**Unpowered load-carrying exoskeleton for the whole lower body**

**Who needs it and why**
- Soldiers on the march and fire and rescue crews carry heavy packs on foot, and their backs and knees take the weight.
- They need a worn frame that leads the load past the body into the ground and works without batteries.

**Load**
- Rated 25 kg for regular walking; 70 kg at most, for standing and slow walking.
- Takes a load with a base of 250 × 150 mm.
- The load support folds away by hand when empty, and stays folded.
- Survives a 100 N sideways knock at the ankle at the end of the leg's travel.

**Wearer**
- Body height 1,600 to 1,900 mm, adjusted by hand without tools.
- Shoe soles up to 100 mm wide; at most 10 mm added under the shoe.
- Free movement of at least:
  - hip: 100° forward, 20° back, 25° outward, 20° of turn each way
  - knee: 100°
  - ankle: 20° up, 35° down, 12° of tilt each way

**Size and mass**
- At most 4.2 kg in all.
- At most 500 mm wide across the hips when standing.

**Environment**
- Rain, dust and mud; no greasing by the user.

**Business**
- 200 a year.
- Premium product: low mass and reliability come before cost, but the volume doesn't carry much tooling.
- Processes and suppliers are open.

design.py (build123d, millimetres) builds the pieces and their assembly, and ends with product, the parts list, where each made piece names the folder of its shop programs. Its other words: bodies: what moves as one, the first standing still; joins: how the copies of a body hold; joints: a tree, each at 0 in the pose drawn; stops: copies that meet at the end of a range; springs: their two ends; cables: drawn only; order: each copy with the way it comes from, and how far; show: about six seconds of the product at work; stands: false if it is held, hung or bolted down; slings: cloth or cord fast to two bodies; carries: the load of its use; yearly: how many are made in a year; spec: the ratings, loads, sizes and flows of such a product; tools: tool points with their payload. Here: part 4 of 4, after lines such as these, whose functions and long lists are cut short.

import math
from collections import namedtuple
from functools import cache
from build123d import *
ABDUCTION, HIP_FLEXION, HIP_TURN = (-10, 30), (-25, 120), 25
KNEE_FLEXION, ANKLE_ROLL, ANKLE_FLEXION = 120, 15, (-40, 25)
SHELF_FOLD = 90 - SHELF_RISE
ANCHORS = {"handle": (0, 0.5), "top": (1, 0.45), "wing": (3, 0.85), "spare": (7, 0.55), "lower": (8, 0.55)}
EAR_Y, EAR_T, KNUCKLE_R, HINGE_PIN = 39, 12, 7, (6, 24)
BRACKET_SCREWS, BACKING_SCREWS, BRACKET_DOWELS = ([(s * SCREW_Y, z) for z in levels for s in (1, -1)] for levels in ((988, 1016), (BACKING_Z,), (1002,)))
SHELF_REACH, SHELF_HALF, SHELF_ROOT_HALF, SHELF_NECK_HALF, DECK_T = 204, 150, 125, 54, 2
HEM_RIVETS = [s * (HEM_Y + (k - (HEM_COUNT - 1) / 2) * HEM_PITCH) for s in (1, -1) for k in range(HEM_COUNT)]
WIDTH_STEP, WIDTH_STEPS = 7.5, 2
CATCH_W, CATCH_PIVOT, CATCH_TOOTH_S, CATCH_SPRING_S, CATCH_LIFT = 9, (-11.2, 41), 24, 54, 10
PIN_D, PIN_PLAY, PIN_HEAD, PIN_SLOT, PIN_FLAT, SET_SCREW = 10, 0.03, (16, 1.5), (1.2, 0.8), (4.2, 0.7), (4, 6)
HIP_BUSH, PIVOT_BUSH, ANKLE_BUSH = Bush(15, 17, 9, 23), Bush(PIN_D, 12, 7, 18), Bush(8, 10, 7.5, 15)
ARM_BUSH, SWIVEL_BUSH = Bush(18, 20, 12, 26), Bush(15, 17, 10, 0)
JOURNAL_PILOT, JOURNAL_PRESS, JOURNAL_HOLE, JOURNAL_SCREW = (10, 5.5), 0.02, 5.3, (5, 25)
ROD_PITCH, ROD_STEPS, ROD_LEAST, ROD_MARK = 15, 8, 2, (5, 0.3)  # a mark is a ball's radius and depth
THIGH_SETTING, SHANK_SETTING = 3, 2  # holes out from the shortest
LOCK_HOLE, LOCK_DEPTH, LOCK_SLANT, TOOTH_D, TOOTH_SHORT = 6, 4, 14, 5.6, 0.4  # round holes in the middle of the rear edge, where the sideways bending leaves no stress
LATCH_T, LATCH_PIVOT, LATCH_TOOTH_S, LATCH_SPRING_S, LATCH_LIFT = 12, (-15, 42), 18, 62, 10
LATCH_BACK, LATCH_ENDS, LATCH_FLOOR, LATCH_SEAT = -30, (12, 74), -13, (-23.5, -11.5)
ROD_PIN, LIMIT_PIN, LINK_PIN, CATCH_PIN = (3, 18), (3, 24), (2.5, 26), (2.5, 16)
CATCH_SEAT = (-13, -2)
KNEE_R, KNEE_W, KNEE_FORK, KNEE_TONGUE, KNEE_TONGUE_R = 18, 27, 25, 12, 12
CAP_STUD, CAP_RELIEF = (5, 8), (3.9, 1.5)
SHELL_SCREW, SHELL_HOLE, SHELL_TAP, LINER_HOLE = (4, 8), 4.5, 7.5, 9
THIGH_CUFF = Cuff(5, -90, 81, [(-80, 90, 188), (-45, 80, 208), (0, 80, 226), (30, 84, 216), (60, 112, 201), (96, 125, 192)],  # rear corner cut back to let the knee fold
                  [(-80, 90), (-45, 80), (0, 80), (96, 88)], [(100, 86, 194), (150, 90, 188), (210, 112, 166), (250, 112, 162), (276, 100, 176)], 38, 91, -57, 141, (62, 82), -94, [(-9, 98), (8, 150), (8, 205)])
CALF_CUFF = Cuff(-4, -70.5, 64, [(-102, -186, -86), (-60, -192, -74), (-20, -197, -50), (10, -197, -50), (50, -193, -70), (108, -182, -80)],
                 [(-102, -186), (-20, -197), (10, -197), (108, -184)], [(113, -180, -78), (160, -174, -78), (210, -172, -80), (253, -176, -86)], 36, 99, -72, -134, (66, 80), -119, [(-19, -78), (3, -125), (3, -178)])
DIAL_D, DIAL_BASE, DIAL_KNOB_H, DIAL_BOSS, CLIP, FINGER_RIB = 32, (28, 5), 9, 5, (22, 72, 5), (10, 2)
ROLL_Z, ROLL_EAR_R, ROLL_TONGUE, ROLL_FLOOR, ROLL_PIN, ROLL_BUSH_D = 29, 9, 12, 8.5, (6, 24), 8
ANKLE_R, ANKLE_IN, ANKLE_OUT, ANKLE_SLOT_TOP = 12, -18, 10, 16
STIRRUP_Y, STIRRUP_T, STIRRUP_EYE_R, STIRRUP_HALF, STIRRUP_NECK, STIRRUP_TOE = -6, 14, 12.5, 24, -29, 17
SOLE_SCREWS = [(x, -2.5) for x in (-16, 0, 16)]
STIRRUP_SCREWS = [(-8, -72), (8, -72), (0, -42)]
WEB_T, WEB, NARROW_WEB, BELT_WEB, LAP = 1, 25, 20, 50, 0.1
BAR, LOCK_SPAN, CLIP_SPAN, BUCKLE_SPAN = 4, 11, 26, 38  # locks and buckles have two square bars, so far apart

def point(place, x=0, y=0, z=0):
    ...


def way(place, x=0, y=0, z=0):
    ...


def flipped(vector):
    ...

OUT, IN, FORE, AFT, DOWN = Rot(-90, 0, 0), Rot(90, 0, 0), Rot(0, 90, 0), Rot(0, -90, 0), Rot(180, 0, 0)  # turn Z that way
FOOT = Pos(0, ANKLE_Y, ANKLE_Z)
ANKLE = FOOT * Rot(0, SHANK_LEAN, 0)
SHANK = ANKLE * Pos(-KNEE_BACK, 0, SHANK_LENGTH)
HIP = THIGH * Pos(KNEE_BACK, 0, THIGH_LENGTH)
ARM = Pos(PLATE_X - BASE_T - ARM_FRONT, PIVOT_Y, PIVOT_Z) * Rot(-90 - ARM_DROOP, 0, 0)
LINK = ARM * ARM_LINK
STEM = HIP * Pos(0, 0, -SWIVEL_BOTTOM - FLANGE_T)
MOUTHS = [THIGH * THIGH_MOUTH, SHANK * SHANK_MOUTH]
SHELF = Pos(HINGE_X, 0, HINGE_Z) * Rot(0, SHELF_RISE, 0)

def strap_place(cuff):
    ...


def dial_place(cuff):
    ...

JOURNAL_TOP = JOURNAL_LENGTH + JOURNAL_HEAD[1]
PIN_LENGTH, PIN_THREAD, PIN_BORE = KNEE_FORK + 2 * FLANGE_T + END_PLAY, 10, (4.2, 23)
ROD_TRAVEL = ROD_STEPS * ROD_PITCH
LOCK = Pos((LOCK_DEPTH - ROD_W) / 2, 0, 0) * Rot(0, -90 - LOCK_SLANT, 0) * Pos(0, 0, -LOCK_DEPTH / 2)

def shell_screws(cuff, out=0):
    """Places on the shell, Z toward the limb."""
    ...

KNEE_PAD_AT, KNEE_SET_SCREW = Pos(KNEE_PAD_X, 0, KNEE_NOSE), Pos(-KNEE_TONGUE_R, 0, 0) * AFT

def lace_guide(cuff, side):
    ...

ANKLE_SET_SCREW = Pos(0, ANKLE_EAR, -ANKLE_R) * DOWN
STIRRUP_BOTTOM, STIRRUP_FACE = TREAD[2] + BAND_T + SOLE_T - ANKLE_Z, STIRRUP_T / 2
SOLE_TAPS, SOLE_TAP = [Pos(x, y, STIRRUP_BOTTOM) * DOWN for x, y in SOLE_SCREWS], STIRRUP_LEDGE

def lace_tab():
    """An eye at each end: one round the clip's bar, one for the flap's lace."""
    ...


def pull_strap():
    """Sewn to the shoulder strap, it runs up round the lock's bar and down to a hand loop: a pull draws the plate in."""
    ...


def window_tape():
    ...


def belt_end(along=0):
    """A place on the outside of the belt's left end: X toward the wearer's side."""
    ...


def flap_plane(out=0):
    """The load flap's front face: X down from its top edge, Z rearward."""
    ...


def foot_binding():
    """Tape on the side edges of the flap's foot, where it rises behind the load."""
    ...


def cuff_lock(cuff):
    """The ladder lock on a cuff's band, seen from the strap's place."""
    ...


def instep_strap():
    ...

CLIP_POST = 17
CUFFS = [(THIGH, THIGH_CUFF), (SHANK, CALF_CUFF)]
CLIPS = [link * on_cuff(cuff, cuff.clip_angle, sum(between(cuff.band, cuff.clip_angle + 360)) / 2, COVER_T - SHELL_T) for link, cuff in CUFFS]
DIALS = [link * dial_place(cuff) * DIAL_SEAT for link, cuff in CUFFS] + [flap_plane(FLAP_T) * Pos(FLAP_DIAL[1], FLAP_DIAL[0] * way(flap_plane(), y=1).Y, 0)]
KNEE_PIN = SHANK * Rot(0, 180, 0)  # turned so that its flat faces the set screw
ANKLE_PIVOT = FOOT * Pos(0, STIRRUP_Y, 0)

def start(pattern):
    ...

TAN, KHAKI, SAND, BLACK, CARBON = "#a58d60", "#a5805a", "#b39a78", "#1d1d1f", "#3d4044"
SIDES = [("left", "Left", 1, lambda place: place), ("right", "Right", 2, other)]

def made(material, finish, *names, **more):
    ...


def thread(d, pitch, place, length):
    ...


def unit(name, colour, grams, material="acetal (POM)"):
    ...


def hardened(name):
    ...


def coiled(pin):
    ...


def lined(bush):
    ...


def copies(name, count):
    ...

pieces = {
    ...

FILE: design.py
    **made("fabric", f"{BLACK} fabric", "Load flap", "Flap pocket", "Dial patch", "Thigh plate strap", "Calf plate strap", "Stirrup", "Heel strap", "Instep strap", "Instep tab"),
    # Every screw comes with a polyamide locking patch (DIN 267-28); the knee caps take medium thread locker.
    "Bracket screw": {"bought": "ISO7380 M5x12", "finish": "stainless steel"},
    "Backing screw": {"bought": "ISO10642 M5x16", "finish": "stainless steel"},
    "Pivot screw": {"bought": "ISO7380 M8x50", "finish": "zinc steel"},  # class 10.9
    "Journal screw": {"bought": "ISO4762 M5x25", "finish": f"{BLACK} zinc steel"},  # class 10.9
    "Sole screw": {"bought": "ISO10642 M3x10", "finish": f"{BLACK} zinc steel"},  # class 10.9
    "Set screw": {"bought": "ISO4026 M4x6", "finish": "stainless steel"},
    "Stirrup screw": {"bought": "ISO7380 M4x8", "finish": f"{BLACK} zinc steel"},
    "Shell screw": {"bought": "ISO7380 M4x8", "finish": "stainless steel"},
    "Hem rivet": {"bought": "RIVET 3x4.5"},
    "Bracket dowel": {"bought": "ISO2338 4x8", "finish": "stainless steel"},
    "Shelf pin": {"bought": "ISO2338 6x24", "finish": "stainless steel"},
    "Roll pin": {"bought": "ISO2338 6x24", "finish": "stainless steel"},
    "Stop pin": hardened("dowel pin 4 x 28, ISO 8734 C"),
    "Catch pin": coiled(CATCH_PIN),
    "Link pin": coiled(LINK_PIN),
    "Limit pin": coiled(LIMIT_PIN),
    "Rod pin": coiled(ROD_PIN),
    "Member pin": coiled(ROD_PIN),
    "Arm bush": lined(ARM_BUSH),
    "Hip bush": lined(HIP_BUSH),
    "Swivel bush": lined(SWIVEL_BUSH),
    "Pivot bush": lined(PIVOT_BUSH),
    "Ankle bush": lined(ANKLE_BUSH),
    "Dial base": unit("ratchet lace dial 32 mm", BLACK, 4, "PA6"),
    "Dial knob": unit("ratchet lace dial 32 mm", BLACK, 6, "PA6"),
    "Lace clip": unit("magnetic lace buckle 72 mm", BLACK, 11),
    "Instep lock": unit("cam buckle clip 20 mm", BLACK, 4),
    "Ladder lock": unit("ladder lock clip 25 mm", TAN, 3),
    "Cuff slider": unit("ladder lock clip 38 mm", TAN, 4),
    "Belt buckle": {"bought": "metal G-hook ladder lock clip 50 mm, 500 N", "finish": f"{TAN} anodised aluminium", "material": "aluminium 7075-T6"},
    "Chest buckle": unit("side-release buckle clip 20 mm", TAN, 6),
    "Cinch buckle": unit("side-release buckle clip 25 mm", TAN, 8),
    "Flap clip": unit("short side-release buckle clip 25 mm", TAN, 6),
}
for _, Side, _, there in SIDES:
    for limb, cuff in (("thigh", THIGH_CUFF), ("shank", CALF_CUFF)):
        pieces[f"{Side} {limb} member"]["threads"] = [thread(4, 0.7, there(place), SHELL_TAP) for place in shell_screws(cuff)]
    pieces[f"{Side} shank member"]["threads"].append(thread(4, 0.7, KNEE_SET_SCREW, KNEE_TONGUE_R - PIN_D / 2))
    pieces[f"{Side} stirrup plate"]["threads"] = [thread(4, 0.7, there(Pos(x, STIRRUP_FACE, z) * OUT), STIRRUP_T) for x, z in STIRRUP_SCREWS] + [thread(3, 0.5, there(place), SOLE_TAP) for place in SOLE_TAPS]
pieces["Ankle knuckle"]["threads"] = [thread(4, 0.7, ANKLE_SET_SCREW, ANKLE_R - ANKLE_BUSH.bore / 2)]
pieces["Inner journal"]["threads"] = [thread(5, 0.8, Pos(0, 0, JOURNAL_TOP), JOURNAL_TOP + JOURNAL_PILOT[1])]
pieces["Pivot pin"]["threads"] = [thread(5, 0.8, Pos(0, 0, -PIN_LENGTH) * DOWN, PIN_THREAD)]
pieces["Knee cap"]["threads"] = [{**thread(5, 0.8, Pos(0, 0, -CAP_RELIEF[1]), CAP_STUD[1] - CAP_RELIEF[1]), "male": True}]

X, Y, Z = Vector(1, 0, 0), Vector(0, 1, 0), Vector(0, 0, 1)
bodies = {"back": ["Back plate-1"], "shelf": ["Shelf-1", "Flap foot-1", *copies("Foot binding", 2), *copies("Hem strip", 2), *copies("Hem rivet", len(HEM_RIVETS))]}
joints = [{"name": "shelf", "type": "hinge", "on": "back", "moves": "shelf", "at": SHELF.position, "axis": Y, "range": [0, SHELF_FOLD], "holds_by": ["Friction washer-1", "Shelf-1"]}]
stops = [{"joint": "shelf", "at": at, "between": ["Shelf-1", "Lumbar bracket-1"]} for at in (0, SHELF_FOLD)]
joins, springs, cables, slings = [], [], [], []
yoke, belt, flap, loops, straps, bracket, hard, cuffs = [], [], [], [], [], [], [], []  # steps of assembly


def put(names, direction=None, travel=30):
    names = [names] if isinstance(names, str) else names
    return {"put": names, "from": direction, "travel": travel} if direction else {"put": names}


def threaded(name, how="threaded"):
    return {"put": [name], "in_place": how}

def lay_out_side(side, Side, number, there):
    def c(name, k=0):
        return f"{Side} {name}-1" if f"{Side} {name}" in pieces else f"{name}-{2 * k + number}"

    def at(place, x=0, y=0, z=0):
        return point(place, x, y, z) if number == 1 else flipped(point(place, x, y, z))

    def along(place, x=0, y=0, z=0):
        return at(place, x, y, z) - at(place)

    def body(name, *members):
        bodies[f"{side} {name}"] = list(members)

    def joint(name, kind, on, moves, place, axis, limits, met=None, **more):
        turn = -1 if number == 2 and kind == "hinge" else 1
        on = on if on == "back" else f"{side} {on}"
        joints.append({"name": f"{side} {name}", "type": kind, "on": on, "moves": f"{side} {moves}", "at": at(place), "axis": along(place, *axis) * turn, **more})
        if limits:
            joints[-1]["range"] = list(limits)
            stops.extend({"joint": f"{side} {name}", "at": end, "between": two} for end, two in zip(limits, met))

    def pressed(*pairs):
        joins.extend([a, b, "press"] for a, b in pairs)

    def sew(*pairs):
        joins.extend([a, b, "sew"] for a, b in pairs)

    def nipped(*pairs):
        """Webbing that a bought lock or buckle holds at its setting."""
        joins.extend([a, b, "clamp"] for a, b in pairs)

    def group(name, *steps):
        return {"group": f"{side} {name}", "steps": list(steps)}

    def bushed(name, piece, *bushes):
        """A piece whose bushes, and any pin that they cover, are pressed in on the bench."""
        pressed(*[(bush, piece) for bush, _ in bushes])
        hard.append(group(name, put(piece), *[put(bush, direction, 36) for bush, direction in bushes]))
        return f"@{side} {name}"

    def latch(k, limb):
        member, mouth = c(f"{limb} member"), MOUTHS[k]
        pressed((c("Member pin", k), member), (c("Member pin", k + 2), member))
        body(f"{limb} latch", c("Length latch", k))
        joint(f"{limb} latch", "hinge", limb, f"{limb} latch", mouth * Pos(LATCH_PIVOT[0], 0, LATCH_PIVOT[1]), Y, (0, LATCH_LIFT), [[c("Length latch", k), rods[k]], [c("Length latch", k), member]])
        springs.append({"copy": c("Latch spring", k), "from": [f"{side} {limb}", at(mouth, LATCH_SEAT[1], 0, LATCH_SPRING_S)], "to": [f"{side} {limb} latch", at(mouth, LATCH_SEAT[0], 0, LATCH_SPRING_S)]})
        inward = along(CUFFS[k][0], y=-1)
        hard.extend([put(c("Member pin", k + 2), inward, 24), put(c("Latch spring", k), along(mouth, x=-1), 25), {"put": [c("Length latch", k)], "path": [along(mouth * LOCK, z=LOCK_DEPTH + 1), along(mouth, x=-25)]}, put(c("Member pin", k), inward, 24)])

    def length(k, limb, on, moves, setting):
        joint(f"{limb} length", "slide", on, moves, MOUTHS[k], Z * (1 - 2 * k), (-setting * ROD_PITCH, ROD_TRAVEL - setting * ROD_PITCH), [[rods[k], c("Member pin", k + 2)]] * 2,
              after={f"{side} {limb} latch": LATCH_LIFT}, holds_by=[c("Length latch", k), rods[k]], lifted=True)

    def dial(k, name, on):
        body(f"{name} dial", c("Dial knob", k))
        joint(f"{name} dial", "hinge", on, f"{name} dial", DIALS[k], Z, None, holds_by=[c("Dial knob", k), c("Dial base", k)])
        return put([c("Dial base", k), c("Dial knob", k)], along(DIALS[k], z=1), 10)

    def cuff_pieces(k, limb, part):
        link, cuff = CUFFS[k]
        member, cup, liner, band, cover = c(f"{limb} member"), *[c(f"{part.lower()} {name}") for name in ("shell", "liner", "band", "band cover")]
        web, tab, hinge, plate = (c(f"{part} {name}") for name in ("strap", "tab", "plate strap", "dial plate"))
        lock, clip, screws = c("Cuff slider", k), c("Lace clip", k), [c("Shell screw", len(cuff.screws) * k + n) for n in range(len(cuff.screws))]
        joins.extend([[liner, cup, "glue"], [web, cup, "glue"], [hinge, cup, "glue"], [c("Dial base", k), plate, "glue"]])
        sew((plate, hinge), (cover, band), (tab, cover), (tab, lock), (clip, cover))  # of the clip only the base is sewn, and its top unhooks
        nipped((web, lock))
        cuffs.append(put(cup, along(link, y=-1), 14))
        cuffs.extend(put(screw, along(link * place, z=1), cuff.radius) for screw, place in zip(screws, shell_screws(cuff)))
        cuffs.extend([threaded(hinge), group(f"{limb} dial plate", put(plate), dial(k, limb, limb)), put(f"@{side} {limb} dial plate", along(DIALS[k], z=1), 12),
                      group(f"{limb} band", put(cover), threaded(band, "wound"), put(lock, along(link * strap_place(cuff) * cuff_lock(cuff), z=1), 8), threaded(tab), put(clip, along(CLIPS[k], z=1), 12)),
                      put(f"@{side} {limb} band", along(link, x=-1), 20), threaded(web), threaded(liner, "wound")])
        for s in (1, -1):  # the lace, from the dial through a guide to the clip
            guide = link * dial_place(cuff) * lace_guide(cuff, s) * Pos(0, 0, 2)
            ends = [at(DIALS[k], -9.5, s * 9.5, 2), at(guide, 6), at(guide, -6), at(CLIPS[k], 8, s * CLIP_POST, CLIP[2] + 1.5)]
            cables.append({"d": 0.8, "finish": "blackened steel", "through": [[f"{side} {limb}", p, d] for p, d in zip(ends, (ends[1] - ends[0], ends[2] - ends[1], ends[2] - ends[1], ends[3] - ends[2]))]})
        return [member, cup, *screws, liner, band, cover, web, tab, hinge, plate, lock, clip, c("Dial base", k), c("Member pin", k), c("Member pin", k + 2), c("Latch spring", k)]

    rods = [c("Rod"), c("Shank rod")]

    # Hip arm and link
    link, rearward, far = c("hip link"), along(ARM, x=-1), "right" if side == "left" else "left"
    pressed(*[(c(name), "Lumbar bracket-1") for name in ("Bracket dowel", "Shelf pin")], (c("Catch pin"), link), (c("Link pin"), link))
    joins.append([c("Friction washer"), "Lumbar bracket-1", "glue"])
    bracket.extend([put(c("Bracket dowel"), X, 12), put(c("Friction washer"), along(SHELF, y=1), 8)])
    body("arm", c("Hip arm"), c("Arm bush"), c("Arm bush", 1))
    body("link", link, c("Catch pin"), c("Link pin"), c("Stop pin"), c("Hip bush"), c("Hip bush", 1), c("Catch spring"))
    body("catch", c("Width catch"))
    joint("hip abduction", "hinge", "back", "arm", ARM, X, ABDUCTION, [[c("Hip arm"), "Lumbar bracket-1"]] * 2, holds_by="hand", lifted=True, after={f"{far} hip abduction": ABDUCTION[1]})  # no interlock: the other leg only has to step aside
    joint("hip width", "slide", "arm", "link", LINK, Z, (0, WIDTH_STEPS * WIDTH_STEP), [[c("Hip arm"), link], [c("Hip arm"), c("Link pin")]],
          after={f"{side} width catch": CATCH_LIFT}, holds_by=[c("Width catch"), c("Hip arm")], lifted=True)
    joint("width catch", "hinge", "link", "catch", LINK * Pos(CATCH_PIVOT[0], 0, CATCH_PIVOT[1]), Y, (0, CATCH_LIFT), [[c("Width catch"), c("Hip arm")], [c("Width catch"), link]])
    springs.append({"copy": c("Catch spring"), "from": [f"{side} link", at(LINK, CATCH_SEAT[1], 0, CATCH_SPRING_S)], "to": [f"{side} catch", at(LINK, CATCH_SEAT[0], 0, CATCH_SPRING_S)]})
    arm = bushed("hip arm", c("Hip arm"), (c("Arm bush"), -rearward), (c("Arm bush", 1), rearward))
    outside, behind = along(HIP, y=1), along(LINK, x=-1)
    fork = bushed("hip link", link, (c("Stop pin"), outside), (c("Hip bush"), outside), (c("Hip bush", 1), -outside))
    hard.extend([put(c("Pivot sleeve"), rearward, 22), put(arm, rearward, 36), put(c("Pivot washer"), rearward, 8), put(c("Pivot screw"), rearward, 54), put(fork, along(LINK, z=1), 50),
                 put(c("Link pin"), along(LINK, y=1), 30), put(c("Catch spring"), behind, 16), put(c("Width catch"), behind, 14), put(c("Catch pin"), along(LINK, y=1), 30)])

    # Swivel and thigh
    down = along(HIP, z=-1)
    pressed(*[(c(name), c("Swivel body")) for name in ("Limit pin", "Outer journal", "Inner journal")], (c("Rod pin"), c("Swivel stem")))
    body("swivel", c("Swivel body"), c("Swivel bush"), c("Hip bush", 2), c("Limit pin"), c("Outer journal"), c("Inner journal"), c("Journal screw"))
    body("thigh rod", c("Swivel stem"), c("Rod"), c("Rod pin"))
    body("thigh", *cuff_pieces(0, "thigh", "Thigh"), c("Pivot bush"), c("Pivot bush", 1))
    joint("hip flexion", "hinge", "link", "swivel", HIP, -Y, HIP_FLEXION, [[c("Swivel body"), c("Stop pin")]] * 2, holds_by="hand", lifted=True)
    joint("hip rotation", "hinge", "swivel", "thigh rod", STEM, Z, (-HIP_TURN, HIP_TURN), [[c("Swivel stem"), c("Limit pin")]] * 2, holds_by="hand", lifted=True)
    length(0, "thigh", "thigh rod", "thigh", THIGH_SETTING)
    hard.append(put(bushed("swivel body", c("Swivel body"), (c("Swivel bush"), down), (c("Hip bush", 2), down)), along(HIP, x=1), 36))
    hard.extend([put(c("Inner journal"), -outside, 20), put(c("Outer journal"), outside, 20), put(c("Journal screw"), outside, 34)])
    thigh = bushed("thigh member", c("thigh member"), (c("Pivot bush"), along(SHANK, y=1)), (c("Pivot bush", 1), along(SHANK, y=-1)))
    hard.extend([put(c("Swivel stem"), down, 38), put(c("Limit pin"), along(HIP, x=1), 26), put(c("Rod"), down, 24), put(c("Rod pin"), way(there(HIP), y=1), 22), put(thigh, down, 150)])
    latch(0, "thigh")

    # Knee and shank
    down, shank = along(SHANK, z=-1), c("shank member")
    joins.append([c("Knee stop pad"), shank, "glue"])
    body("shank", *cuff_pieces(1, "shank", "Calf"), c("Knee stop pad"), c("Pivot pin"), c("Set screw"), c("Knee cap"))
    body("shank rod", c("Shank rod"), c("Rod pin", 1), c("Ankle socket"), c("Roll bush"))
    joint("knee", "hinge", "thigh", "shank", SHANK, Y, (0, KNEE_FLEXION), [[shank, c("thigh member")]] * 2, holds_by="hand", lifted=True)  # from 108 degrees the calf's cuff folds the soft edges of the thigh's liner and band aside
    length(1, "shank", "shank", "shank rod", SHANK_SETTING)
    hard.extend([group("shank member", put(shank), put(c("Knee stop pad"), -down, 20)), put(f"@{side} shank member", down, 40)])
    hard.extend([put(c("Pivot pin"), along(SHANK, y=-1), 32), put(c("Set screw"), along(KNEE_PIN, x=1), 20), put(c("Knee cap"), along(SHANK, y=1), 18)])
    hard.append(put(c("Shank rod"), down, 165))
    latch(1, "shank")

    # Ankle and stirrup
    knuckle, plate, outward = c("Ankle knuckle"), c("stirrup plate"), along(FOOT, y=1)
    collars, screws = ([c(name, k) for k in range(len(STIRRUP_SCREWS))] for name in ("Stirrup collar", "Stirrup screw"))
    sole_screws = [c("Sole screw", k) for k in range(len(SOLE_SCREWS))]
    pressed((c("Rod pin", 1), c("Ankle socket")), (c("Roll pin"), knuckle), (c("Stop pin", 1), knuckle))
    sew((c("Heel strap"), c("Stirrup")), (c("Instep strap"), c("Stirrup")), (c("Instep tab"), c("Stirrup")), (c("Instep tab"), c("Instep lock")))
    nipped((c("Instep strap"), c("Instep lock")))
    joins.append([c("Stirrup tread"), c("Stirrup"), "glue"])
    body("knuckle", knuckle, c("Roll pin"), c("Stop pin", 1), c("Ankle pin"), c("Set screw", 1))
    body("foot", plate, c("Ankle bush"), c("Ankle bush", 1), c("Sole plate"), *sole_screws, c("Stirrup"), c("Stirrup tread"), *collars, *screws, c("Heel strap"), c("Instep strap"), c("Instep tab"), c("Instep lock"))
    joint("ankle roll", "hinge", "shank rod", "knuckle", ANKLE * Pos(0, 0, ROLL_Z), X, (-ANKLE_ROLL, ANKLE_ROLL), [[c("Ankle socket"), knuckle]] * 2, holds_by="hand", lifted=True)
    joint("ankle flexion", "hinge", "knuckle", "foot", ANKLE_PIVOT, -Y, ANKLE_FLEXION, [[plate, c("Stop pin", 1)]] * 2, holds_by="hand", lifted=True)
    socket = bushed("ankle socket", c("Ankle socket"), (c("Roll bush"), along(ANKLE, x=1)))
    tongue = bushed("stirrup plate", plate, (c("Ankle bush"), outward), (c("Ankle bush", 1), -outward))
    hard.extend([put(socket, down, 24), put(c("Rod pin", 1), Y, 22), put(knuckle, down, 22), put(c("Roll pin"), along(ANKLE, x=outward.Y)),
                 put(tongue, down), put([c("Ankle pin"), c("Stop pin", 1)], -outward, 32), put(c("Set screw", 1), down, 14), put(c("Sole plate"), -Z, 8), put(sole_screws, -Z, 14)])
    cuffs.extend([group("stirrup", put(c("Stirrup")), threaded(c("Heel strap"), "wound"), put(c("Instep lock"), along(instep_strap()[0].lock, z=1), 10), threaded(c("Instep tab")), threaded(c("Instep strap")), put(c("Stirrup tread"), -Z, 10)),
                  put(f"@{side} stirrup", outward - Z * 0.2, 10), put(collars, outward, 8), put(screws, outward, 12)])

    # Harness and load flap. A tab or strap that is listed as sewn to a lock or buckle is sewn shut round its fixed bar.
    # The loops are captive round the plate's bars; the belt buckles hook into the eyes of their tabs.
    loop = {name: c("Anchor loop", k) for k, name in enumerate(ANCHORS)}
    cover, webbing, top, pull, lower = (c(name) for name in ("shoulder cover", "shoulder webbing", "top strap", "pull strap", "lower strap"))
    locks, cinch, chest = [c("Ladder lock", k) for k in (0, 1)], c("cinch strap"), "Long chest strap-1" if side == "left" else "Short chest strap-1"
    sew(("Handle-1", loop["handle"]), (top, loop["top"]), (top, locks[0]), (top, c("Flap clip")), (c("Lace tab"), c("Flap clip")),
        (c("wing strap"), loop["wing"]), (c("wing strap"), c("Cinch buckle")), (lower, loop["lower"]), (c("Strap keeper"), lower))
    sew((cover, "Back cover-1"), (c("shoulder strap"), cover), (webbing, cover), (c("shoulder sleeve"), webbing), (pull, cover), (c("Lock tab"), webbing), (c("Lock tab"), locks[1]), (chest, webbing))
    sew(*[(c(name), "Belt cover-1") for name in ("Belt tab", "Window tape")])
    sew((cinch, "Flap foot-1"), (c("Foot binding"), "Flap foot-1"), (c("Dial base", 2), "Load flap-1"), (c("Dial patch"), "Load flap-1"))
    nipped((pull, locks[0]), (lower, locks[1]), (cinch, c("Cinch buckle")), ("Belt webbing-1", c("Belt buckle")))
    slings.append([cinch, "back", "shelf"])
    loops.extend([put(c("Flap clip"), -X, 10), put(locks[0], along(pull_strap()[0].bar, z=1), 8), threaded(top), threaded(c("Lace tab")), put(c("Cinch buckle"), -X), threaded(c("wing strap"))])
    yoke.extend([threaded(cover, "wound"), threaded(webbing, "wound"), threaded(c("shoulder sleeve"), "wound"), threaded(c("shoulder strap"), "wound"), put(locks[1], X, 8), threaded(c("Lock tab"))])
    belt.extend([put(c("Window tape"), along(start(window_tape), z=1), 8), put(c("Belt buckle"), along(belt_end(), z=1), 8), threaded(c("Belt tab"))])
    flap.extend([put(c("Dial patch"), along(DIALS[2], z=1), 8), put(c("Foot binding"), along(start(foot_binding), z=1), 4), dial(2, "flap", "back")])
    straps.extend([threaded(pull), threaded(lower), threaded(c("Strap keeper"), "wound"), threaded(cinch)])
    eye = lace_tab()[0].bar * Pos(0, 0, WEB_T + BAR / 2)  # the lace is a loop from the dial through the tab's eye
    for s in (1, -1):
        ends = [at(DIALS[2], 3 - DIAL_BASE[0] / 2, s * 6 * way(DIALS[2], y=1).Y, 2), at(eye, 10, s * 17 * math.copysign(1, way(eye, y=1).Y), 1), at(eye)]
        cables.append({"d": 0.8, "finish": "blackened steel", "through": [["back", p, d] for p, d in zip(ends, (Z - X * 0.2, along(eye, x=-1), along(eye, y=-s * way(eye, y=1).Y)))]})


for row in SIDES:
    lay_out_side(*row)

joins += [[name, "Back cover-1", "sew"] for name in ("Back pad-1", *copies("Ladder loop", 3))]
joins += [[name, "Load flap-1", "sew"] for name in ("Flap foot-1", "Flap binding-1", "Flap pocket-1")] + [[name, "Flap foot-1", "sew"] for name in ("Flap binding-1", "Flap pocket-1")]
joins += [["Belt cover-1", "Waist belt-1", "sew"], ["Belt panel-1", "Belt cover-1", "sew"], ["Lumbar pad-1", "Waist belt-1", "glue"]]
joins += [[name, "Shelf-1", "stake"] for name in copies("Hem rivet", len(HEM_RIVETS))]
joins += [["Short chest strap-1", "Chest buckle-1", "sew"], ["Long chest strap-1", "Chest buckle-1", "clamp"]]
slings += [[name, "back", "shelf"] for name in ("Flap foot-1", "Load flap-1", "Flap binding-1", "Flap pocket-1")]
flap_rear = way(flap_plane(), z=1)

# Yoke, belt, flap, bands and stirrups are sewn on the bench, and the plate's straps onto the free tabs of the bare plate. Nothing is sewn on the frame:
# a strap or loop that is sewn to one of these has its own step only for the threading of its free end.
# "wound": laid round its form by hand
order = [
    put("Back plate-1"), *[threaded(name) for name in copies("Anchor loop", 2 * len(ANCHORS))], put("Handle-1", -X, 15), *loops,
    {"group": "bracket", "steps": [put("Lumbar bracket-1"), *bracket]},
    put("@bracket", -X), put("Backing bar-1", X, 10), put(copies("Backing screw", 2), X, 20),
    {"group": "belt", "steps": [put("Belt cover-1"), put("Belt panel-1", -X, 10), *belt, threaded("Waist belt-1", "wound"), put(copies("Belt collar", len(BRACKET_SCREWS)), X, 12), put("Lumbar pad-1", X, 15), threaded("Belt webbing-1")]},
    put("@belt", X, 20), put(copies("Bracket screw", len(BRACKET_SCREWS)), X, 30),
    *hard,
    put("Shelf-1", Z - X), put("Shelf pin-1", Y, 26), put("Shelf pin-2", -Y, 26),
    *cuffs,
    {"group": "yoke", "steps": [put("Back cover-1"), put("Back pad-1", X, 20), *yoke, put("Chest buckle-1", X, 10), threaded("Short chest strap-1"), threaded("Long chest strap-1")]},
    *[threaded(name) for name in copies("Ladder loop", 3)], put("@yoke", X - Z, 20),
    {"group": "load flap", "steps": [put("Load flap-1"), put("Flap foot-1", flap_rear, 10), put(["Flap binding-1", "Flap pocket-1"], flap_rear, 10), *flap]},
    put("@load flap", flap_rear + Z, 20), put(copies("Hem strip", 2), way(SHELF, z=1), 10), put(copies("Hem rivet", len(HEM_RIVETS)), way(SHELF, z=1), 10),
    *straps,
]


def stride(front, rear, hip, knee, ankle, seconds):
    """One leg ahead and one behind: each angle is (front, rear)."""
    return {"move": {f"{leg} {name}": angles[k] for k, leg in enumerate((front, rear)) for name, angles in (("hip flexion", hip), ("knee", knee), ("ankle flexion", ankle))}, "seconds": seconds}


def both(seconds, shelf=0, **angles):
    return {"move": {"shelf": shelf, **{f"{side} {name.replace('_', ' ')}": angle for side in ("left", "right") for name, angle in angles.items()}}, "seconds": seconds}


show = [
    stride("left", "right", (45, -5), (65, 5), (10, 5), 0.6), stride("left", "right", (28, -15), (5, 20), (0, -15), 0.5),
    stride("right", "left", (45, -5), (65, 5), (10, 5), 0.6), stride("right", "left", (28, -15), (5, 20), (0, -15), 0.5),
    both(1.1, hip_flexion=80, knee=95, ankle_flexion=20, hip_abduction=8, hip_rotation=12),
    both(1.0, hip_flexion=0, knee=0, ankle_flexion=0, hip_abduction=16, hip_rotation=0, ankle_roll=-14, shelf=45),
    both(0.8, hip_abduction=0, ankle_roll=0),
]

RATED_KG, MOST_KG, LOAD_AT = 25, 70, point(SHELF, -SHELF_REACH / 2, 0, KNUCKLE_R)
# Electrics: none. The frame is passive, and its only lines are the dials' laces.
product = {
    "name": "Passive load-carrying exoskeleton",
    "yearly": 200,
    "pieces": pieces, "bodies": bodies, "joins": joins, "joints": joints, "stops": stops, "springs": springs, "slings": slings, "cables": cables, "order": order, "show": show,
    "stands": False,  # it is worn; the wearer keeps it upright
    "tools": [{"on": "Shelf-1", "at": LOAD_AT, "payload_kg": RATED_KG}],
    "carries": [{"on": ["Shelf-1"], "newtons": RATED_KG * 9.81}],
    "spec": {"grams": 4200, "loads": [{"on": "Shelf-1", "newtons": MOST_KG * 9.81, "way": -Z, "at": LOAD_AT}]},
}
